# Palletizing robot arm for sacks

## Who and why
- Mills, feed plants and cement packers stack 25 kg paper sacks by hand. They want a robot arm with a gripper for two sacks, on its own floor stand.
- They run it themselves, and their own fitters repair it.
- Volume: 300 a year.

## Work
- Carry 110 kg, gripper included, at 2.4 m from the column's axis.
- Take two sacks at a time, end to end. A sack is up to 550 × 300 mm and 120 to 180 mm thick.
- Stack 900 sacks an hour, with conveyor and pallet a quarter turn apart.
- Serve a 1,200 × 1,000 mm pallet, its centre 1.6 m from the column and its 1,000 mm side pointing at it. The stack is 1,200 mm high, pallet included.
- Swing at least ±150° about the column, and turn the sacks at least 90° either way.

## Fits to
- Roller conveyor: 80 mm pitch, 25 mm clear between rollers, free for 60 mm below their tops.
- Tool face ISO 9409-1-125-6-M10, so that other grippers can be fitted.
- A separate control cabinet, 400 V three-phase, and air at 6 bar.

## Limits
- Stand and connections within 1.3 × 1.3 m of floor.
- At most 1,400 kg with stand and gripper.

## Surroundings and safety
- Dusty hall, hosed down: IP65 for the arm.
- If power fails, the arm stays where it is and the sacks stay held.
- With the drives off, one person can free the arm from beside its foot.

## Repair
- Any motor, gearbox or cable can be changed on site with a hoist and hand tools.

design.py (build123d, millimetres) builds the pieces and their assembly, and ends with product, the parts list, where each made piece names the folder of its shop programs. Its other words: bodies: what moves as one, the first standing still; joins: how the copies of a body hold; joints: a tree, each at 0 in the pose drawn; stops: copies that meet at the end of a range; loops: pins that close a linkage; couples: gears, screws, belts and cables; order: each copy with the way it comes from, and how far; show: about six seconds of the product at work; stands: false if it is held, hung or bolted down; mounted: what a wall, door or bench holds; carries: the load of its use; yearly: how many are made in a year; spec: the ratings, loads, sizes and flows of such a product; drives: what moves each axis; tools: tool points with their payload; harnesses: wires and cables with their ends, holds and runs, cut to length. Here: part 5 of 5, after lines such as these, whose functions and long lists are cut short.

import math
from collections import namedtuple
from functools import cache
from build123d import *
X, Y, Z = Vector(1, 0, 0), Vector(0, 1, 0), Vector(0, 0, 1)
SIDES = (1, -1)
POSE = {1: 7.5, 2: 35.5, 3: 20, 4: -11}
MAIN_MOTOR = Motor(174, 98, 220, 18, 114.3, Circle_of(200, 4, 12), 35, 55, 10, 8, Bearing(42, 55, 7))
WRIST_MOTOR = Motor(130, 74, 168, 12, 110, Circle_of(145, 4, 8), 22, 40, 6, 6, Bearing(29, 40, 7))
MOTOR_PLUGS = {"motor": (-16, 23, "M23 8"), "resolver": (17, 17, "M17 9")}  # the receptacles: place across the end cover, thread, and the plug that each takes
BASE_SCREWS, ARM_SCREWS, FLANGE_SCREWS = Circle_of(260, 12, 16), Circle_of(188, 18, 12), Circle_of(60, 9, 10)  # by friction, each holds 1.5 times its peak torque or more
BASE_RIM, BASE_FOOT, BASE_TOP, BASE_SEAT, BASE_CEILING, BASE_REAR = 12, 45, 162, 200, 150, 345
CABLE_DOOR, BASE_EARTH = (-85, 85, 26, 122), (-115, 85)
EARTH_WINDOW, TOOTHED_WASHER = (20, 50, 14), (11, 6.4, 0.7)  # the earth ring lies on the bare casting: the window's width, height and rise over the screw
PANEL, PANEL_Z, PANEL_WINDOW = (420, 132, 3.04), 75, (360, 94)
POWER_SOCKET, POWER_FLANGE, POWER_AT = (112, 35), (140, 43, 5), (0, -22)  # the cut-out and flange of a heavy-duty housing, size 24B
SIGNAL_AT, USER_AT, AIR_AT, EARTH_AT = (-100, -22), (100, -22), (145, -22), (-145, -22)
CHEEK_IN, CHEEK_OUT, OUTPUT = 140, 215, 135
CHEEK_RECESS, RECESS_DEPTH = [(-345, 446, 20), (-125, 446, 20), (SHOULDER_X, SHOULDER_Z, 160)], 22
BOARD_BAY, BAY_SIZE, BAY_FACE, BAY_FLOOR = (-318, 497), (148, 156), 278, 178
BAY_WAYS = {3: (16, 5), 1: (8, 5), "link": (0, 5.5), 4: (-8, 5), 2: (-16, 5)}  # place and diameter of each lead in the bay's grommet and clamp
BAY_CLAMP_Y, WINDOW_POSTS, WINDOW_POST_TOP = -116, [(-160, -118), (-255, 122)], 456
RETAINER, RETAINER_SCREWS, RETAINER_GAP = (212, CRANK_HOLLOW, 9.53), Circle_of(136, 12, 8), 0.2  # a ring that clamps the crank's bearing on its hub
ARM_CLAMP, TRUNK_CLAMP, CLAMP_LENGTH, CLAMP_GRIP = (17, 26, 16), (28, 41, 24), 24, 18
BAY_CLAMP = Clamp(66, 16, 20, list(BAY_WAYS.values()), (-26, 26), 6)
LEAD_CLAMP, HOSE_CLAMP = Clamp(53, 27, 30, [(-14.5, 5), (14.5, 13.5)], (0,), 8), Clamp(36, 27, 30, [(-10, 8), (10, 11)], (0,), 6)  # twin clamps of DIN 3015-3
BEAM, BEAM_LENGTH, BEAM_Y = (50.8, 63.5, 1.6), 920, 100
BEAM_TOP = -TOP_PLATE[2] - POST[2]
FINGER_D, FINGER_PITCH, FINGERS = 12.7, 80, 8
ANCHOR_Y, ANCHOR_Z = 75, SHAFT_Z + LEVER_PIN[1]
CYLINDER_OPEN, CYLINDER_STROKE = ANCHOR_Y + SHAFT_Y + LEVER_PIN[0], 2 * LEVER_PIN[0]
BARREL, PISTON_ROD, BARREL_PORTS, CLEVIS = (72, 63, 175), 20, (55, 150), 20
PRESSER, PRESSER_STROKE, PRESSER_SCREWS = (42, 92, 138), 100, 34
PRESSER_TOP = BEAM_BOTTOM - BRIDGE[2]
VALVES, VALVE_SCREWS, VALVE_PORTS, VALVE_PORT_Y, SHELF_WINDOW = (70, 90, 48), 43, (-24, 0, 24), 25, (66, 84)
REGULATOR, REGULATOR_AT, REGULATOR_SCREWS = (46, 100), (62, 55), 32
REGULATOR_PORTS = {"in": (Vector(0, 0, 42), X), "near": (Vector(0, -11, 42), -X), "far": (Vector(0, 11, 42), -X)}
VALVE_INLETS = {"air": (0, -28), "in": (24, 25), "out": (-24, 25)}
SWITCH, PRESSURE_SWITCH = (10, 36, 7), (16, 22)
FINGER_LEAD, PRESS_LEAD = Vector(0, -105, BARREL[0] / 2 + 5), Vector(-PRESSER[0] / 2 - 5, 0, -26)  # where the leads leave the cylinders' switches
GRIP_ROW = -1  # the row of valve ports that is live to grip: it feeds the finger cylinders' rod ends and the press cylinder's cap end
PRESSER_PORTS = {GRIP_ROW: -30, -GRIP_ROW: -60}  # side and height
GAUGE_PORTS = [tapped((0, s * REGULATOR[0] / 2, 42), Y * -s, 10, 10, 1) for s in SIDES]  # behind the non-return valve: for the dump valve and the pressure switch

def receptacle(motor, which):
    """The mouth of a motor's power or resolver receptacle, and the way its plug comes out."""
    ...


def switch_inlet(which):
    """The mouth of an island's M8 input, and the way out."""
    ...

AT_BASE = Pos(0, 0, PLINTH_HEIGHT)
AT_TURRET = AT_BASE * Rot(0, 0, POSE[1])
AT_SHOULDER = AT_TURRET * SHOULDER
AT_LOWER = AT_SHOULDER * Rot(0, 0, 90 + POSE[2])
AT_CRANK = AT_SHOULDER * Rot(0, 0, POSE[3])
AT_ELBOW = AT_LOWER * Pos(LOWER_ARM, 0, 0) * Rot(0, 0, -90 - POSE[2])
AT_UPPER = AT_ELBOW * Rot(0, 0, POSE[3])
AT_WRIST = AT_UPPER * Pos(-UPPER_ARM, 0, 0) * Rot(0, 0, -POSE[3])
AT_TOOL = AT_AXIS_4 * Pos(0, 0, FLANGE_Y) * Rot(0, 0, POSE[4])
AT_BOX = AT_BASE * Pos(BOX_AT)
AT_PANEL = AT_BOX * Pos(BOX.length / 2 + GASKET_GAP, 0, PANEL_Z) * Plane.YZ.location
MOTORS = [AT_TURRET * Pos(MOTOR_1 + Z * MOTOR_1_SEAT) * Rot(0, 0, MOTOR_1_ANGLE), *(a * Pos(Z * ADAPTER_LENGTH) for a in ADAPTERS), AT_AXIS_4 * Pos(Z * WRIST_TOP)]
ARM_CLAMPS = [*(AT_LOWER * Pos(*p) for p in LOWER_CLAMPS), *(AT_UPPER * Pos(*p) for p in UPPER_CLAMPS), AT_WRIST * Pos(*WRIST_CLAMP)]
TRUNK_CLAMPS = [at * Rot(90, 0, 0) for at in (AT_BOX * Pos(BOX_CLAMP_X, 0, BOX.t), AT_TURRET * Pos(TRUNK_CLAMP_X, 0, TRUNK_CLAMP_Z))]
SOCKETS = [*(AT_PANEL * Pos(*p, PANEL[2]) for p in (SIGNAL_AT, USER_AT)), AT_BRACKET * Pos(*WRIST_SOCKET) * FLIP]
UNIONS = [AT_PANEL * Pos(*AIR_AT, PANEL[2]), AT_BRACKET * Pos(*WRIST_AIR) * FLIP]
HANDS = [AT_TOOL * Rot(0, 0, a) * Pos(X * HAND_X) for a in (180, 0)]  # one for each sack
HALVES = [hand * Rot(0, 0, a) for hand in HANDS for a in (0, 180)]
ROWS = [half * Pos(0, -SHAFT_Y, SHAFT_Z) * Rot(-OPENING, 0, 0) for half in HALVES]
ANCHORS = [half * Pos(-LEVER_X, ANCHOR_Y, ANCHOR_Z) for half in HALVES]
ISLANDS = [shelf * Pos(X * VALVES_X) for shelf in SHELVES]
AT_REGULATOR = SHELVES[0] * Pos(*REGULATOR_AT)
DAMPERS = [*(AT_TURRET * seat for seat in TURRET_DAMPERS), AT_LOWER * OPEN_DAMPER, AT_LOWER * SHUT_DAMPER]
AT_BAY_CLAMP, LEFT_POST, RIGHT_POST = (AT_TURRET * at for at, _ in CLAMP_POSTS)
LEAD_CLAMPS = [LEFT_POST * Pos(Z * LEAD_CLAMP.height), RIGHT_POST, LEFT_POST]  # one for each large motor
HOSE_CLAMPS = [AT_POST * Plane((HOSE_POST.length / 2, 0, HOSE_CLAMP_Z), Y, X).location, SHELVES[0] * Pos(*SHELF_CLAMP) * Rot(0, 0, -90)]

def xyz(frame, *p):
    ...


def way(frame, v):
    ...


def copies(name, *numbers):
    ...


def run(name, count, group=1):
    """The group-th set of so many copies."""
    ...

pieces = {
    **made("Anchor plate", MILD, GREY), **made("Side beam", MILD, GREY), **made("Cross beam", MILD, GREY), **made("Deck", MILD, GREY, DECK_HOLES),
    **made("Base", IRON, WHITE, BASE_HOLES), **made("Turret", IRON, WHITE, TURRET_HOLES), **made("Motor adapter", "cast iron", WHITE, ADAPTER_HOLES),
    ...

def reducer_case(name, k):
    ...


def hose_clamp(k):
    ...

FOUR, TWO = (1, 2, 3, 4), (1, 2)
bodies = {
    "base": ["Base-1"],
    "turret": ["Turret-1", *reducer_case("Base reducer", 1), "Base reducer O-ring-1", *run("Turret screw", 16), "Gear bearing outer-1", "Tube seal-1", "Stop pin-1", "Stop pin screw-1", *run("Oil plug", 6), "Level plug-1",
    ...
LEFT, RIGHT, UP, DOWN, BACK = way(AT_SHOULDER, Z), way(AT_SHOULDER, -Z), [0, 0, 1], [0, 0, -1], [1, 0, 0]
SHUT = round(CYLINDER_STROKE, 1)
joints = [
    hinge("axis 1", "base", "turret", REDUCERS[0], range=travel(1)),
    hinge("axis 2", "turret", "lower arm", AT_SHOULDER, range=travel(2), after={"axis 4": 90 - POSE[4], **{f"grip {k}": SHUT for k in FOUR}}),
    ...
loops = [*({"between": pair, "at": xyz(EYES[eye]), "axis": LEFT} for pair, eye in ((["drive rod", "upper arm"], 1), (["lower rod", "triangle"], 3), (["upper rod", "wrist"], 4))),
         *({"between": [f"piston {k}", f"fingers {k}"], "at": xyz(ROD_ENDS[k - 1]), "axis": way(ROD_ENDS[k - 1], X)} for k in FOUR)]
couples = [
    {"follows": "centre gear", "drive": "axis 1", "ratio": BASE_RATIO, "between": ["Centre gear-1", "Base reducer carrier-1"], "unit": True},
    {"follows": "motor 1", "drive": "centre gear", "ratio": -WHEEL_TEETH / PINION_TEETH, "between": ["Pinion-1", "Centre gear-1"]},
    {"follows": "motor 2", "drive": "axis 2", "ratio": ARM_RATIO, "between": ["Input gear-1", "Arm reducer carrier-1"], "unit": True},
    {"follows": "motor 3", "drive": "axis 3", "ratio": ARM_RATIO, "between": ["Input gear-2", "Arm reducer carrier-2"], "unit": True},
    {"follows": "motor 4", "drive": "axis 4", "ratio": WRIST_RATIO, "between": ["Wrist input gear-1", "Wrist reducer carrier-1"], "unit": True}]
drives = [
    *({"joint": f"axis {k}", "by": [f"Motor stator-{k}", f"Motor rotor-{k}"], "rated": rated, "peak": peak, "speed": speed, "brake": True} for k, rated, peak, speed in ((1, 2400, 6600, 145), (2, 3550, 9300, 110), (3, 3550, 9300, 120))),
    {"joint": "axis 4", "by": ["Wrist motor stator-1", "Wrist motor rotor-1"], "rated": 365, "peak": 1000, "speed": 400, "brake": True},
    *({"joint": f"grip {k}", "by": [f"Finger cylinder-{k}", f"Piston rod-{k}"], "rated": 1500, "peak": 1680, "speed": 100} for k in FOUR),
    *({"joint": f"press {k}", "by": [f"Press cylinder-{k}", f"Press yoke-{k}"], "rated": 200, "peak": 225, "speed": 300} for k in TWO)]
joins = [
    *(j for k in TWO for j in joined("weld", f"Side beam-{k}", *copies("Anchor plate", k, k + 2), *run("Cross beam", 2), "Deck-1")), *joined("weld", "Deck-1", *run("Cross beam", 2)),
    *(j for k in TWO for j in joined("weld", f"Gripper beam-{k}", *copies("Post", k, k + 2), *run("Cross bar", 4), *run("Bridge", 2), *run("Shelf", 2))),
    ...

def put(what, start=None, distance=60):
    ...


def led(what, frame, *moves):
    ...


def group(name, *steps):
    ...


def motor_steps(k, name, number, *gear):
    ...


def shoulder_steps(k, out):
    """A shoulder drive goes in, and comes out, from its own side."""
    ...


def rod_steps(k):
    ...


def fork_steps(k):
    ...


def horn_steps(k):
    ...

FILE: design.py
def clamp_steps(k, *moves):
    return [led(f"Arm clamp-{k}", ARM_CLAMPS[k - 1], *moves), put(run("Arm clamp screw", 2, k), way(ARM_CLAMPS[k - 1], -Y))]


def damper_steps(k):
    out = way(DAMPERS[k - 1], Z)
    return [put("Arm damper-1" if k == len(DAMPERS) else f"Damper-{k}", out, 25), put(run("Damper screw", 2, k), out, 70)]


def hose_clamp_steps(k):
    return [put(part, way(HOSE_CLAMPS[k - 1], out)) for part, out in zip(hose_clamp(k), (Z, Z, -Z))]


def shim_steps(name, k):
    return [put(f"{name} shim-1", RIGHT, 170)] if k == 2 else []


def row_steps(k):
    row, half = ROWS[k - 1], HALVES[k - 1]
    return [*(put([f"Pillow block-{b}", f"Pillow block insert-{b}"], DOWN) for b in (2 * k - 1, 2 * k)), put(run("Pillow block screw", 4, k), DOWN),
            group(f"row {k}", put(run("Finger", FINGERS, k)), *(put(bar, way(row, Z), 150) for bar in run("Finger bar", 2, k)[::-1]), put(run("Lever", 2, k), way(row, Y)),
                  put(f"Clevis bush-{k}", way(row, -X), 20)),
            put(f"@row {k}", way(half, -Y), 200), put(f"Finger shaft-{k}", way(HANDS[(k - 1) // 2], X), 320), put(run("Set screw", 2, k), way(row, -Y), 20), put(run("Insert screw", 2, k), DOWN, 15),
            put([f"Finger cylinder-{k}", f"Finger sensor-{k}", f"Piston rod-{k}"], DOWN, 30), put(copies("Clevis screw", k, k + 4), way(half, X), 45), put(copies("Clevis nut", k, k + 4), way(half, -X), 20)]


OUTWARD = {1: LEFT, 2: RIGHT}
order = [
    put(run("Anchor plate", 4)), put(run("Side beam", 2), UP), put(run("Cross beam", 2), UP, 180), put("Deck-1", UP), put(["Foot dowel-1", "Diamond pin-1"], UP),
    group("reducer 1", put([*reducer_case("Base reducer", 1), "Base reducer carrier-1", "Centre gear-1"]), put("Cable tube-1", DOWN, 260),
          put(["Gear bearing inner-1", "Gear bearing outer-1"], UP), put("Base reducer O-ring-1", UP, 160)),
    group("base", put("Base-1"), put(["Tube keeper-1", "Dowel-1"], UP)),
    group("foot", put("Turret-1"), put("@reducer 1", DOWN, 180), put(run("Turret screw", 16), DOWN, 90), put("Tube seal-1", UP, 30), put("Tube liner-1", UP, 80),
          put("Oil plug-6", way(AT_TURRET, -X), 25), put("Stop pin-1", DOWN, 80), put("Stop pin screw-1", UP), put("@base", DOWN, 80), put(run("Base screw", 12), DOWN, 240)),
    put("@foot", UP), put(run("Foot washer", 8), UP, 200), *(led(run("Foot bolt", 8)[k::2], AT_BASE, Z * 90, Y * (300 * s)) for k, s in enumerate(SIDES)),
    put("Oil plug-1", UP, 25), put("Level plug-1", RIGHT, 25), *damper_steps(1), *damper_steps(4),
    put(["Bay clamp-1", *copies("Lead clamp", 2, 3)], UP), put("Lead clamp-1", UP), put([*run("Bay clamp screw", 2), "Stacking screw-1", "Lead clamp screw-1"], UP, 80),
    put("Trunk clamp-2", UP), put(run("Trunk clamp screw", 2, 2), UP, 90),
    group("shoulder", put("Lower arm-1"), *clamp_steps(1, Y * 15, X * -400), *clamp_steps(2, Y * 16, X * 380), *damper_steps(5), *damper_steps(6),
          put(["Crank bearing inner-1", "Crank bearing outer-1"], LEFT), put("Crank-1", LEFT),
          led("Bearing retainer-1", AT_LOWER, Z * -70, X * -300), put(run("Retainer screw", RETAINER_SCREWS.count), RIGHT, 240)),
    led("@shoulder", AT_SHOULDER, Vector(-24, 60), Y * 400), *damper_steps(2), *damper_steps(3), *shoulder_steps(1, RIGHT), *shoulder_steps(2, LEFT),
    *motor_steps(1, "Motor", 1, "Pinion-1", "Pinion washer-1", "Pinion screw-1"),
    group("upper arm", put("Upper arm-1"), *clamp_steps(3, Y * 4, X * 190, Y * -160), *clamp_steps(4, Y * 14, X * 80, Y * 120)), put("@upper arm", way(AT_LOWER, X), 200),
    *(step for k, shaft in ((1, "Elbow shaft-1"), (2, "Link shaft-1")) for step in (
        put(shaft, OUTWARD[k], 120), put(f"Elbow seal-{k}", OUTWARD[k], 170), *shim_steps("Elbow", k),
        put([f"Elbow bearing cone-{k}", f"Elbow bearing cup-{k}"], OUTWARD[k], 170), put(f"Elbow nut-{k}", OUTWARD[k], 150))),
    put("Elbow cap-1", LEFT), group("seal ring", put("Seal ring-1"), put("Hub seal-2", LEFT)), put("@seal ring", RIGHT, 130),
    rod_steps(1), put("@rod 1", way(AT_CRANK, X), 150), *fork_steps(1), *fork_steps(2),
    group("wrist", put("Wrist housing-1"), *clamp_steps(5, Y * 150), put("Wrist reducer O-ring-1", DOWN), put([*reducer_case("Wrist reducer", 1), "Wrist reducer carrier-1"], DOWN),
          put(run("Wrist reducer screw", 12), DOWN), group("flange", put("Tool flange-1"), put("Dowel-4", UP), put("Dowel-5", DOWN)), put("@flange", DOWN),
          put([*run("Flange screw", FLANGE_SCREWS.count), "Oil plug-8"], DOWN), put("Oil plug-7", way(AT_WRIST, -X))),
    put("@wrist", way(AT_WRIST, -X), 150), *motor_steps(4, "Wrist motor", 1, "Wrist input gear-1", "Wrist gear screw-1"),
    *(step for k in TWO for step in (
        put(f"Wrist shaft-{k}", OUTWARD[k], 100), put(f"Wrist seal-{k}", OUTWARD[k], 100), *shim_steps("Wrist", k),
        *(put(part, OUTWARD[k], 100) for part in ([f"Pivot bearing cone-{k}", f"Pivot bearing cup-{k}"], f"Pivot nut-{k}", f"Pivot cap-{k}")))),
    rod_steps(2), rod_steps(3),
    group("linkage", put("Triangle-1"), *(put([f"Pivot bearing cone-{k + 2}", f"Pivot bearing cup-{k + 2}"], OUTWARD[k]) for k in TWO), put("Hub seal-1", LEFT),
          put("@rod 2", way(AT_ELBOW, X), 120), *fork_steps(3), put("@rod 3", way(AT_ELBOW, -X), 120), *fork_steps(4)),
    put(run("Horn spacer", 2), RIGHT), put("@linkage", RIGHT, 130), put("Pivot nut-3", RIGHT), put("Pivot cap-3", RIGHT), *horn_steps(1), *horn_steps(2),
    group("box", put("Connector box-1"), put(run("Clinch nut", 8), [-1, 0, 0], 15), put(copies("Clinch nut", 9, 10), DOWN, 15), put("Box rim-1", UP), put("Box side-1", [0, -1, 0]), put("Box side-2", [0, 1, 0]),
          put("Trunk clamp-1", UP, 170), put(run("Trunk clamp screw", 2), UP, 170)),
    put("Box gasket-1", BACK), put("@box", BACK), put("Earth washer-2", BACK, 30), put([*run("Box screw", 4), "Earth screw-2"], BACK, 30),
    group("panel", put("Connector plate-1"), put([*run("Long standoff", 4), "Power socket-1", *run("Round socket", 2), "Air union-1", *run("Brake button", 4)], BACK), put(run("Power socket screw", 4), BACK),
          put("Earth washer-1", [-1, 0, 0]), put([*run("Power socket nut", 4), *run("Socket nut", 2), "Union nut-1", *run("Button nut", 4), "Earth screw-1"], [-1, 0, 0]), put("Earth nut-1", BACK), put("Brake board-1", [-1, 0, 0]), put(run("Board screw", 4), [-1, 0, 0])),
    put("Panel gasket-1", BACK), put("@panel", BACK), put(run("Panel screw", 8), BACK), led("Trunk grommet-1", AT_BOX, X * 10, Z * 65, X * 40, Z * 120), put("Grommet-1", LEFT, 130), put("Cover gasket-1", LEFT),
    group("cover", put("Board cover-1"), put(run("Standoff", 4), LEFT), put("Measuring board-1", RIGHT), put(run("Board screw", 4, 2), RIGHT)), put("@cover", LEFT), put(run("Cover screw", 4), LEFT),
    group("bracket", put("Wrist bracket-1"), put(["Round socket-3", "Air union-2"], UP), put(["Socket nut-3", "Union nut-2"], DOWN),
          put("Hose post-1", UP), put(run("Hose post screw", 2), UP), put(copies("Hose clamp nut", 3, 4), DOWN, 20), *hose_clamp_steps(1)), put("@bracket", UP, 130), put(run("Bracket screw", 2), LEFT, 30),
    put("Hood gasket-1", UP), put("Hood-1", UP), put(run("Hood screw", 8), UP, 20),
    group("gripper", put(run("Gripper beam", 2)), put([*run("Cross bar", 4), *run("Bridge", 2)], DOWN), put(run("Anchor lug", 4), DOWN), put([*run("Post", 4), *run("Shelf", 2)], UP), *hose_clamp_steps(2),
          *(put([f"Press cylinder-{k}", f"Press sensor-{k}", f"Press yoke-{k}"], DOWN) for k in TWO), put(run("Press cylinder screw", 4), UP, 30), *(step for k in FOUR for step in row_steps(k)),
          put(run("Press plate", 2), DOWN), put(run("Press plate screw", 4), DOWN), put([*run("Valve island", 2), "Regulator-1"], UP), put(run("Valve screw", 6), UP),
          put("Dump valve-1", way(AT_REGULATOR, Y), 15), put("Pressure switch-1", way(AT_REGULATOR, -Y), 15), put("Top plate-1", UP), put(copies("Top plate screw", 7, 8, 9, 10), UP), put("Centring ring-1", UP)),
    put("@gripper", DOWN), put(run("Top plate screw", 6), DOWN)]

# ---- Electrics
# The cabinet is left out; all rails come from it, each behind its own fuse, through the three floor cables.
# 400 V: one servo drive an axis, 15 A (40 A peak) to motors 1 to 3 and 4.5 A (14 A) to motor 4, through the power socket's 40 A contacts and screened single cores,
# whose screens are clamped to the plugs' shells at both ends; a loop through the four motors' PTC thermistors trips the drives when one runs hot.
# Protective earth comes in on the socket's leading contact, and goes from a welded splice to the base's bare casting, the connector plate and each motor.
# 24 V, 2.9 A: RUN lifts all four brakes through the brake board; RELEASE feeds its four guarded buttons, and is live only while a key switch on the cabinet is turned.
# The key first opens the stop buttons' two contactors; once these have dropped, two more short the windings of motors 2 and 3, and only then is RELEASE live.
# A 24 V battery of 7 Ah in the cabinet backs the key's circuit and RELEASE, but never RUN.
# 24 V, 0.3 A: the measuring board, through the signal socket; it feeds and reads each resolver by three screened pairs, and reports by RS-422, each way on a twisted pair of its own.
# 24 V, 0.4 A: AS-Interface and its auxiliary supply, through the user socket and pin for pin to both valve islands, which read each cylinder's sensor and the pressure switch.
# The stop buttons, on the cabinet and its pendant, open two contactors that cut the drives, RUN and the valves' supply: all brakes set, and the bistable valves stay as they are.
# The gate of the cell's fence does the same; the links have no guards of their own.
# Air, 6 bar: floor hose, harness, tool hose, regulator, the two valve islands, and a hose to each end of each cylinder; the dump valve lets off what the non-return valve holds.
# Through axis 1 the trunk lies loose, and no cable in it is over 5.5 across: it is twisted 165 degrees in the half metre that stands along the axis.
# The harness is threaded from the box with its plugs on, one at a time: the largest, M23, is 28 across, and passes the 62 liner beside the rest.
MOTOR_PINS = {"U": 1, "PE": 2, "W": 3, "V": 4}  # the heavy contacts of an M23 power plug; 2 leads, and is bonded to the shell
BRAKE_OUTPUTS = (1, 2, 5, 6)
BRAKE_PINS = ["BRAKE1", "BRAKE2", "RELEASE", "RUN", "BRAKE3", "BRAKE4", *["GND"] * 6]
LINK_PINS = ["+24V", "GND", "TX+", "TX-", "RX+", "RX-", "GND"]  # three pairs and the screen
RESOLVER_PINS = {k: [f"EXC{(k + 1) // 2}", "GND", f"SIN{k}", "GND", f"COS{k}", "GND", "GND"] for k in FOUR}  # three pairs and the screen
USER_PINS = ["ASI+", "AUX-", "ASI-", "AUX+"]  # the M12 pins of IEC 62026-2
COLOURS = ("white", "brown", "green", "yellow", "grey", "pink", "screen")
HOSE, THIN_HOSE, SENSOR_LEAD = {"kind": "PU air hose, grey", "d": 8}, {"kind": "PU air hose, black", "d": 6}, {"kind": "4x0.14 sensor cable, black", "d": 3.2, "amps": 0.02}
TWISTING = 5.5


def end(on, frame, at, out, by, **more):
    return {"on": on, "by": by, "at": xyz(frame, at), "out": way(frame, out), **more}


def socket(on, frame, at, out, by, **more):
    return end(on, frame, at, out, by, drawn=on, **more)


def hold(by, frame, clamp):
    return {"by": by, "at": xyz(frame, Y * clamp[1]), "along": way(frame, X)}


def via(frame, *points):
    return [xyz(frame, p) for p in points]


def clamp_way(by, frame, clamp, k):
    return {"by": by, "at": xyz(frame, clamp.ways[k][0], 0, clamp.height / 2), "along": way(frame, Y)}


def bay_holds(which):
    """The grommet closes tightly round each lead; they are drawn back through it as the cover goes on, and then clamped."""
    middle = (BOARD_BAY[0] + BAY_WAYS[which][0], GROMMET_Y, BOARD_BAY[1])
    return {f"grommet {which}": {"by": "Grommet-1", "at": xyz(AT_TURRET, middle), "along": way(AT_TURRET, Y), "after": "@cover"},
            f"bay {which}": {**clamp_way("Bay clamp-1", AT_BAY_CLAMP, BAY_CLAMP, list(BAY_WAYS).index(which)), "after": "@cover"}}


def out_of_bay(which, length=100):
    return [length, f"grommet {which}", BAY_CLAMP_Y - GROMMET_Y, f"bay {which}"]


def sleeved(*stations, cover="braid"):
    return {"via": list(stations), "cover": cover}


def cable(kind, d, start, finish, nets, amps, first=range(1, 33), second=range(1, 33), colours=COLOURS):
    return {"kind": kind, "d": d, "from": start, "to": finish, "cores": [[net, str(a), str(b), colour, amps] for net, a, b, colour in zip(nets, first, second, colours)]}


def motor_cables(k):
    kind, d, amps = ("1x0.75 screened robot cable", 3.6, 4.5) if k == 4 else ("1x4 screened PTFE robot cable", TWISTING, 15)
    return [cable(kind, d, "power", f"motor {k}", [f"{phase}{k}"], amps, [3 * k - 3 + pin], [MOTOR_PINS[phase]], ["black"]) for pin, phase in enumerate("UVW", 1)]


def motor_plug(k, which):
    on, motor = ("Wrist motor cover-1", WRIST_MOTOR) if k == 4 else (f"Motor cover-{k}", MAIN_MOTOR)
    return end(on, MOTORS[k - 1], *receptacle(motor, which), MOTOR_PLUGS[which][2], keyed=f"labelled axis {k}")


def resolver_ends(k):
    return {f"input {k}": {"board": "Measuring board-1", "ref": f"J{k + 1}", "keyed": f"labelled axis {k}"}, f"resolver {k}": motor_plug(k, "resolver")}


def resolver_cable(k):
    return cable("6x0.14 screened robot cable, twisted pairs", 5, f"input {k}", f"resolver {k}", RESOLVER_PINS[k], 0.05)


def resolver_lead(k, inside, outside):
    """From the board by the bay's clamp and the window's to a large motor; each stretch is its length and its points."""
    return {"name": f"Resolver lead {k}", "after": "@panel", "ends": resolver_ends(k), "holds": {**bay_holds(k), "window": clamp_way(f"Lead clamp-{k}", LEAD_CLAMPS[k - 1], LEAD_CLAMP, 0)},
            "runs": [[f"input {k}", *out_of_bay(k), inside[0], *via(AT_TURRET, *inside[1:]), "window", outside[0], *via(AT_TURRET, *outside[1:]), f"resolver {k}"]], "cables": [resolver_cable(k)]}


def user_cable(start, finish):
    return cable("4x0.34 screened robot cable, grey", TWISTING, start, finish, USER_PINS, 0.4, colours=("brown", "white", "blue", "black"))


def line(name, a, b, length, points, kind, **dress):
    """A harness of one cable or hose."""
    return {"name": name, "ends": {"a": a, "b": b}, "runs": [{"via": ["a", length, *points, "b"], **dress}], "cables": [{**kind, "from": "a", "to": "b"}]}


def tool_line(name, k, a, b, lengths, points, kind, **dress):
    """A loop over axis 4, from the clamp on the wrist to the one on the gripper."""
    holds = {side: clamp_way(f"Hose clamp-{n}", HOSE_CLAMPS[n - 1], HOSE_CLAMP, k) for n, side in enumerate(("wrist", "gripper"), 1)}
    stations = ["a", lengths[0], "wrist", lengths[1], *via(AT_WRIST, *points), "gripper", lengths[2], "b"]
    return {"name": name, "ends": {"a": a, "b": b}, "holds": holds, "runs": [{"via": stations, **dress}], "cables": [{**kind, "from": "a", "to": "b"}]}


def valve_port(hand, x, side):
    return end(f"Valve island-{hand}", ISLANDS[hand - 1], (x, side * VALVE_PORT_Y, -12), -Z, "fitting")


def valve_inlet(hand, which):
    return end(f"Valve island-{hand}", ISLANDS[hand - 1], (*VALVE_INLETS[which], VALVES[2] + 12), Z, "fitting" if which == "air" else "M12 4", keyed="pins in, sockets out")


def regulator_port(which):
    at, out = REGULATOR_PORTS[which]
    return end("Regulator-1", AT_REGULATOR, at + out * (REGULATOR[0] / 2 + 12), out, "fitting")


def finger_hose(k, port):
    """Port 0 is the cap end and 1 the rod end; the hoses of a hand's second cylinder cross, so that both rows of fingers shut together."""
    hand, side, row = (k + 1) // 2, 1 if k % 2 else -1, GRIP_ROW if port else -GRIP_ROW
    barrel_port = end(f"Finger cylinder-{k}", ANCHORS[k - 1], (BARREL[0] / 2 + 14, -BARREL_PORTS[port], 0), X, "fitting")
    length, x, y = {(1, 0): (185, -58, 25), (1, 1): (200, -58, -25), (-1, 0): (215, -44, -25), (-1, 1): (226, -52, 6)}[side, port]
    points = via(HALVES[k - 1], (x, y, -89), (-56, ANCHOR_Y - BARREL_PORTS[port], -169))
    return line(f"Finger hose {2 * k - 1 + port}", valve_port(hand, side * VALVE_PORTS[0], row), barrel_port, length, points, THIN_HOSE)


def sensor_lead(hand, which, sensor, length, *points):
    plug = end(f"Valve island-{hand}", ISLANDS[hand - 1], *switch_inlet(which), "M8 4", keyed=f"labelled {which}")
    return line(f"{which.capitalize()} sensor lead {hand}", plug, sensor, length, via(HANDS[hand - 1], *points), SENSOR_LEAD)


def cylinder_leads(hand):
    inner, outer = (end(f"Finger sensor-{k}", ANCHORS[k - 1], FINGER_LEAD, Z, "lead") for k in (2 * hand - 1, 2 * hand))
    return [sensor_lead(hand, "inner", inner, 185, (-150, -22, -80)), sensor_lead(hand, "outer", outer, 215, (85, -32, -45), (150, 15, -95)),
            sensor_lead(hand, "press", end(f"Press sensor-{hand}", HANDS[hand - 1], PRESS_LEAD + Z * PRESSER_TOP, -X, "lead"), 165, (-102, 8, -62))]


def press_hose(hand, side):
    body_port = end(f"Press cylinder-{hand}", HANDS[hand - 1], (0, side * (PRESSER[1] / 2 + 14), PRESSER_TOP + PRESSER_PORTS[side]), Y * side, "fitting")
    points = via(HANDS[hand - 1], (25, side * 52, -86), (72, side * 58, -112), (42, side * 98, PRESSER_TOP + PRESSER_PORTS[side]))
    return line(f"Press hose {2 * hand - (side > 0)}", valve_port(hand, 0, side), body_port, 260 if side == GRIP_ROW else 280, points, THIN_HOSE)


def floor_cable(name, plug, y, kind, length=500):
    outside = {"by": "open", "at": [FLOOR_CABLE_X, y, kind["d"] / 2 + 1], "out": [-1, 0, 0]}
    return line(name, plug, outside, length, [], kind)


FLOOR_CABLE_X, GROMMET_Y = 1030, -(CHEEK_IN + RECESS_DEPTH + BAY_FLOOR) / 2
SOCKET_BACK, SOCKET_FRONT = Z * (-PANEL[2] - 14), Z * 20
harnesses = [
    {"name": "Manipulator", "after": "@panel",
     "ends": {"power": socket("Power socket-1", AT_PANEL, (*POWER_AT, PANEL[2] - 22), -Z, "heavy-duty 24", amps=40), "signal": socket("Round socket-1", SOCKETS[0], SOCKET_BACK, -Z, "M23 12"),
              "user": socket("Round socket-2", SOCKETS[1], SOCKET_BACK, -Z, "M23 12", keyed="insert turned 20 degrees"), "air": end("Air union-1", UNIONS[0], SOCKET_BACK, -Z, "fitting"),
              "earth": end("Earth screw-1", AT_PANEL, (*EARTH_AT, -TOOTHED_WASHER[2]), X, "ring M6", row=way(AT_PANEL, -Z)),
              "base earth": end("Earth screw-2", AT_BASE, (BASE_REAR + TOOTHED_WASHER[2], *BASE_EARTH), Z, "ring M6", row=BACK),
              "splice": {"by": "splice", "at": xyz(AT_PANEL, 0, -27, -85), "along": BACK},
              "brakes": {"board": "Brake board-1", "ref": "J1"}, "link": {"board": "Measuring board-1", "ref": "J1"},
              **{f"motor {k}": motor_plug(k, "motor") for k in FOUR}, **resolver_ends(4),
              "tool": socket("Round socket-3", SOCKETS[2], SOCKET_BACK, -Z, "M23 12"), "tool air": end("Air union-2", UNIONS[1], SOCKET_BACK, -Z, "fitting")},
     "holds": {"box": hold("Trunk clamp-1", TRUNK_CLAMPS[0], TRUNK_CLAMP), "turret": hold("Trunk clamp-2", TRUNK_CLAMPS[1], TRUNK_CLAMP),
               **bay_holds("link"), **bay_holds(4), **{f"window {k}": clamp_way(f"Lead clamp-{k}", frame, LEAD_CLAMP, 1) for k, frame in enumerate(LEAD_CLAMPS, 1)},
               **{f"clamp {k}": hold(f"Arm clamp-{k}", frame, ARM_CLAMP) for k, frame in enumerate(ARM_CLAMPS, 1)}},
     "runs": [["power", 67, "splice", 86, "box"], ["signal", 200, "box"], ["user", 200, "box"], ["air", 235, "box"], sleeved("brakes", 185, "box"), ["earth", 250, "box"], ["base earth", 240, "box"],
              ["box", 1000, *via(AT_BASE, (150, 0, 52), (42, 0, 82), (5, 0, 200), (8, 0, 450), (-30, 0, 578)), "turret"],
              sleeved("turret", 240, *via(AT_TURRET, (-200, -8, 565), (-180, -42, 518)), "window 1", 275, *via(AT_TURRET, (-146, -200, 505), (-115, -262, 570)), "motor 1", cover="white braid"),
              sleeved("turret", 260, *via(AT_TURRET, (-222, 20, 550), (-238, 65, 485)), "window 2", 475, *via(AT_TURRET, (-241, 220, 468), (-244, 440, 490)), "motor 2", cover="white braid"),
              sleeved("turret", 295, *via(AT_TURRET, (-215, 5, 545), (-185, -30, 485)), "window 3", 500, *via(AT_TURRET, (-152, -220, 468), (-235, -440, 495)), "motor 3", cover="white braid"),
              ["input 4", *out_of_bay(4), 560, *via(AT_TURRET, (-315, -45, 525), (-275, -12, 640), (-270, -10, 740)), "clamp 1"],
              ["link", *out_of_bay("link", 90), 290, *via(AT_TURRET, (-295, -45, 535), (-220, -10, 595)), "turret"],
              sleeved("turret", 440, *via(AT_TURRET, (-240, 0, 700)), "clamp 1", 432, "clamp 2", 648, *via(AT_LOWER, (850, 25, 0)), *via(AT_UPPER, (-90, 45, 0)), "clamp 3", 475, "clamp 4",
                      400, *via(AT_WRIST, (10, -15, 0)), "clamp 5", 75, "motor 4"),
              ["clamp 5", 78, "resolver 4"],
              ["clamp 5", 315, *via(AT_WRIST, (-132, -58, 42), (-155, -25, 88), (-225, 35, 100)), "tool"],
              ["clamp 5", 350, *via(AT_WRIST, (-134, -66, 42), (-168, -42, 90), (-255, 20, 102)), "tool air"]],
     "wires": [["RELEASE", "power.13", "brakes.3", "AWG20 red", 2.9], ["RUN", "power.14", "brakes.4", "AWG20 orange", 2.9], ["GND", "power.15", "brakes.9", "AWG20 blue", 2.9],
               ["PE", "power.PE", "splice.1", "6 mm2 green-yellow"], ["PE", "splice.1", "earth.1", "4 mm2 green-yellow"], ["PE", "splice.1", "base earth.1", "4 mm2 green-yellow"],
               *(["PE", "splice.1", f"motor {k}.{MOTOR_PINS['PE']}", f"{0.75 if k == 4 else 4} mm2 flex green-yellow"] for k in FOUR),
               *([f"PTC{k}", f"motor {k}.8" if k else "power.16", f"motor {k + 1}.7" if k < 4 else "power.17", "AWG20 flex violet", 0.01] for k in range(5)),
               *(wire for k, pin in zip(FOUR, BRAKE_OUTPUTS) for wire in ([f"BRAKE{k}", f"brakes.{pin}", f"motor {k}.5", "AWG20 flex white", 0.8], ["GND", f"brakes.{pin + 6}", f"motor {k}.6", "AWG20 flex blue", 0.8]))],
     "cables": [*(c for k in FOUR for c in motor_cables(k)), resolver_cable(4), cable("6x0.25 screened robot cable, twisted pairs", TWISTING, "signal", "link", LINK_PINS, 0.3), user_cable("user", "tool"), {**HOSE, "from": "air", "to": "tool air"}]},
    resolver_lead(1, (225, (-242, -45, 497)), (340, (-176, -205, 505), (-135, -290, 565))),
    resolver_lead(2, (260, (-310, 0, 482)), (480, (-270, 220, 468), (-277, 440, 495))),
    resolver_lead(3, (210, (-238, -52, 478)), (510, (-176, -220, 462), (-210, -440, 475))),
    tool_line("Tool hose", 0, end("Air union-2", UNIONS[1], SOCKET_FRONT, Z, "fitting"), regulator_port("in"), (130, 1280, 90), [(-350, 430, 96), (-620, 330, 30), (-840, -90, -35)], HOSE),
    tool_line("Tool cable", 1, end("Round socket-3", SOCKETS[2], SOCKET_FRONT, Z, "M23 12"), {**valve_inlet(1, "in"), "exit": way(ISLANDS[0], X)}, (60, 1290, 215),
              [(-340, 440, 96), (-630, 340, 10), (-845, -85, -70)], user_cable("a", "b"), cover="grey conduit 8"),
    line("Near hose", regulator_port("near"), valve_inlet(1, "air"), 175, via(ISLANDS[0], (40, -25, 85)), HOSE),
    {"name": "Valve link", "ends": {"air": regulator_port("far"), "out": valve_inlet(1, "out"), "far air": valve_inlet(2, "air"), "in": valve_inlet(2, "in")},
     "holds": {name: {"tie": "Gripper beam-2", "at": xyz(AT_TOOL, x, 7 + BEAM[0] / 2 - BEAM_Y, BEAM_TOP - 10), "along": way(AT_TOOL, X)} for name, x in (("front", -100), ("rear", 100))},
     "runs": [["air", 295, "front", 205, "rear", 315, *via(AT_TOOL, (240, -60, -15), (262, -40, 65)), "far air"],
              ["out", 352, *via(AT_TOOL, (-262, -45, 95), (-250, -55, 0), (-222, -58, -30)), "front"], ["rear", 378, *via(AT_TOOL, (240, -40, -15), (275, 0, 105)), "in"]],
     "cables": [{**HOSE, "from": "air", "to": "far air"}, user_cable("out", "in")]},
    *cylinder_leads(1), *cylinder_leads(2),

    sensor_lead(1, "pressure", end("Pressure switch-1", AT_REGULATOR, GAUGE_PORTS[1].at - Y * PRESSURE_SWITCH[1], -Y, "lead"), 140, (95, -12, -17), (112, -35, -5), (96, -25, 12)),
    *(finger_hose(k, port) for k in FOUR for port in (0, 1)), *(press_hose(hand, side) for hand in TWO for side in SIDES),
    floor_cable("Power cable", end("Power socket-1", AT_PANEL, (*POWER_AT, PANEL[2] + 22), Z, "heavy-duty 24", row=way(AT_PANEL, X), amps=40), 60, {"kind": "screened motor cable, grey", "d": 22, "amps": 15}),
    floor_cable("Signal cable", end("Round socket-1", SOCKETS[0], SOCKET_FRONT, Z, "M23 12"), -20, {"kind": "6x0.25 screened cable, grey", "d": 9, "amps": 0.3}),
    floor_cable("User cable", end("Round socket-2", SOCKETS[1], SOCKET_FRONT, Z, "M23 12", keyed="insert turned 20 degrees"), 105, {"kind": "4x0.34 screened cable, grey", "d": 7, "amps": 0.4}),
    floor_cable("Air hose", end("Air union-1", UNIONS[0], SOCKET_FRONT, Z, "fitting"), 135, HOSE, 560)]


def reach(turn, lower, upper, tool, seconds):
    return {"move": {f"axis {k}": angle - POSE[k] for k, angle in zip(FOUR, (turn, lower, upper, tool))}, "seconds": seconds}


def grasp(shut):
    return {"move": {**{f"grip {k}": SHUT * shut for k in FOUR}, **{f"press {k}": 85 * shut for k in TWO}}, "seconds": 0.5}


product = {
    "name": "Four-axis sack palletizing robot",
    "yearly": 300,
    "pieces": pieces, "bodies": bodies, "joins": joins, "joints": joints, "loops": loops, "couples": couples, "drives": drives, "order": order, "harnesses": harnesses,
    "stops": [*({"joint": f"grip {k}", "at": at, "between": [f"Piston rod-{k}", f"Finger cylinder-{k}"]} for k in FOUR for at in (0, round(CYLINDER_STROKE, 2))),
              *({"joint": f"press {k}", "at": at, "between": [f"Press yoke-{k}", f"Press cylinder-{k}"]} for k in TWO for at in (0, PRESSER_STROKE))],
    "tools": [{"on": "Tool flange-1", "at": xyz(AT_TOOL), "payload_kg": 110}],  # the gripper is part of these 110 kg, though it is drawn as well
    "carries": [{"on": run("Finger", 4 * FINGERS), "newtons": 500}],
    "show": [reach(7.5, 42, 31, -11, 0.7), grasp(1), reach(7.5, 20, 0, -11, 0.8), reach(95, 8, 5, -95, 1.3), reach(95, 30, 42, -95, 0.9), grasp(0), reach(95, 10, 5, -95, 0.7), reach(*POSE.values(), 1.3)],
    "stands": False, "mounted": run("Anchor plate", 4),
    "spec": {"grams": (925 + 60 + 255) * 1000, "volts": 400, "mates": [["Tool flange-1", "PCD 125"]]}}
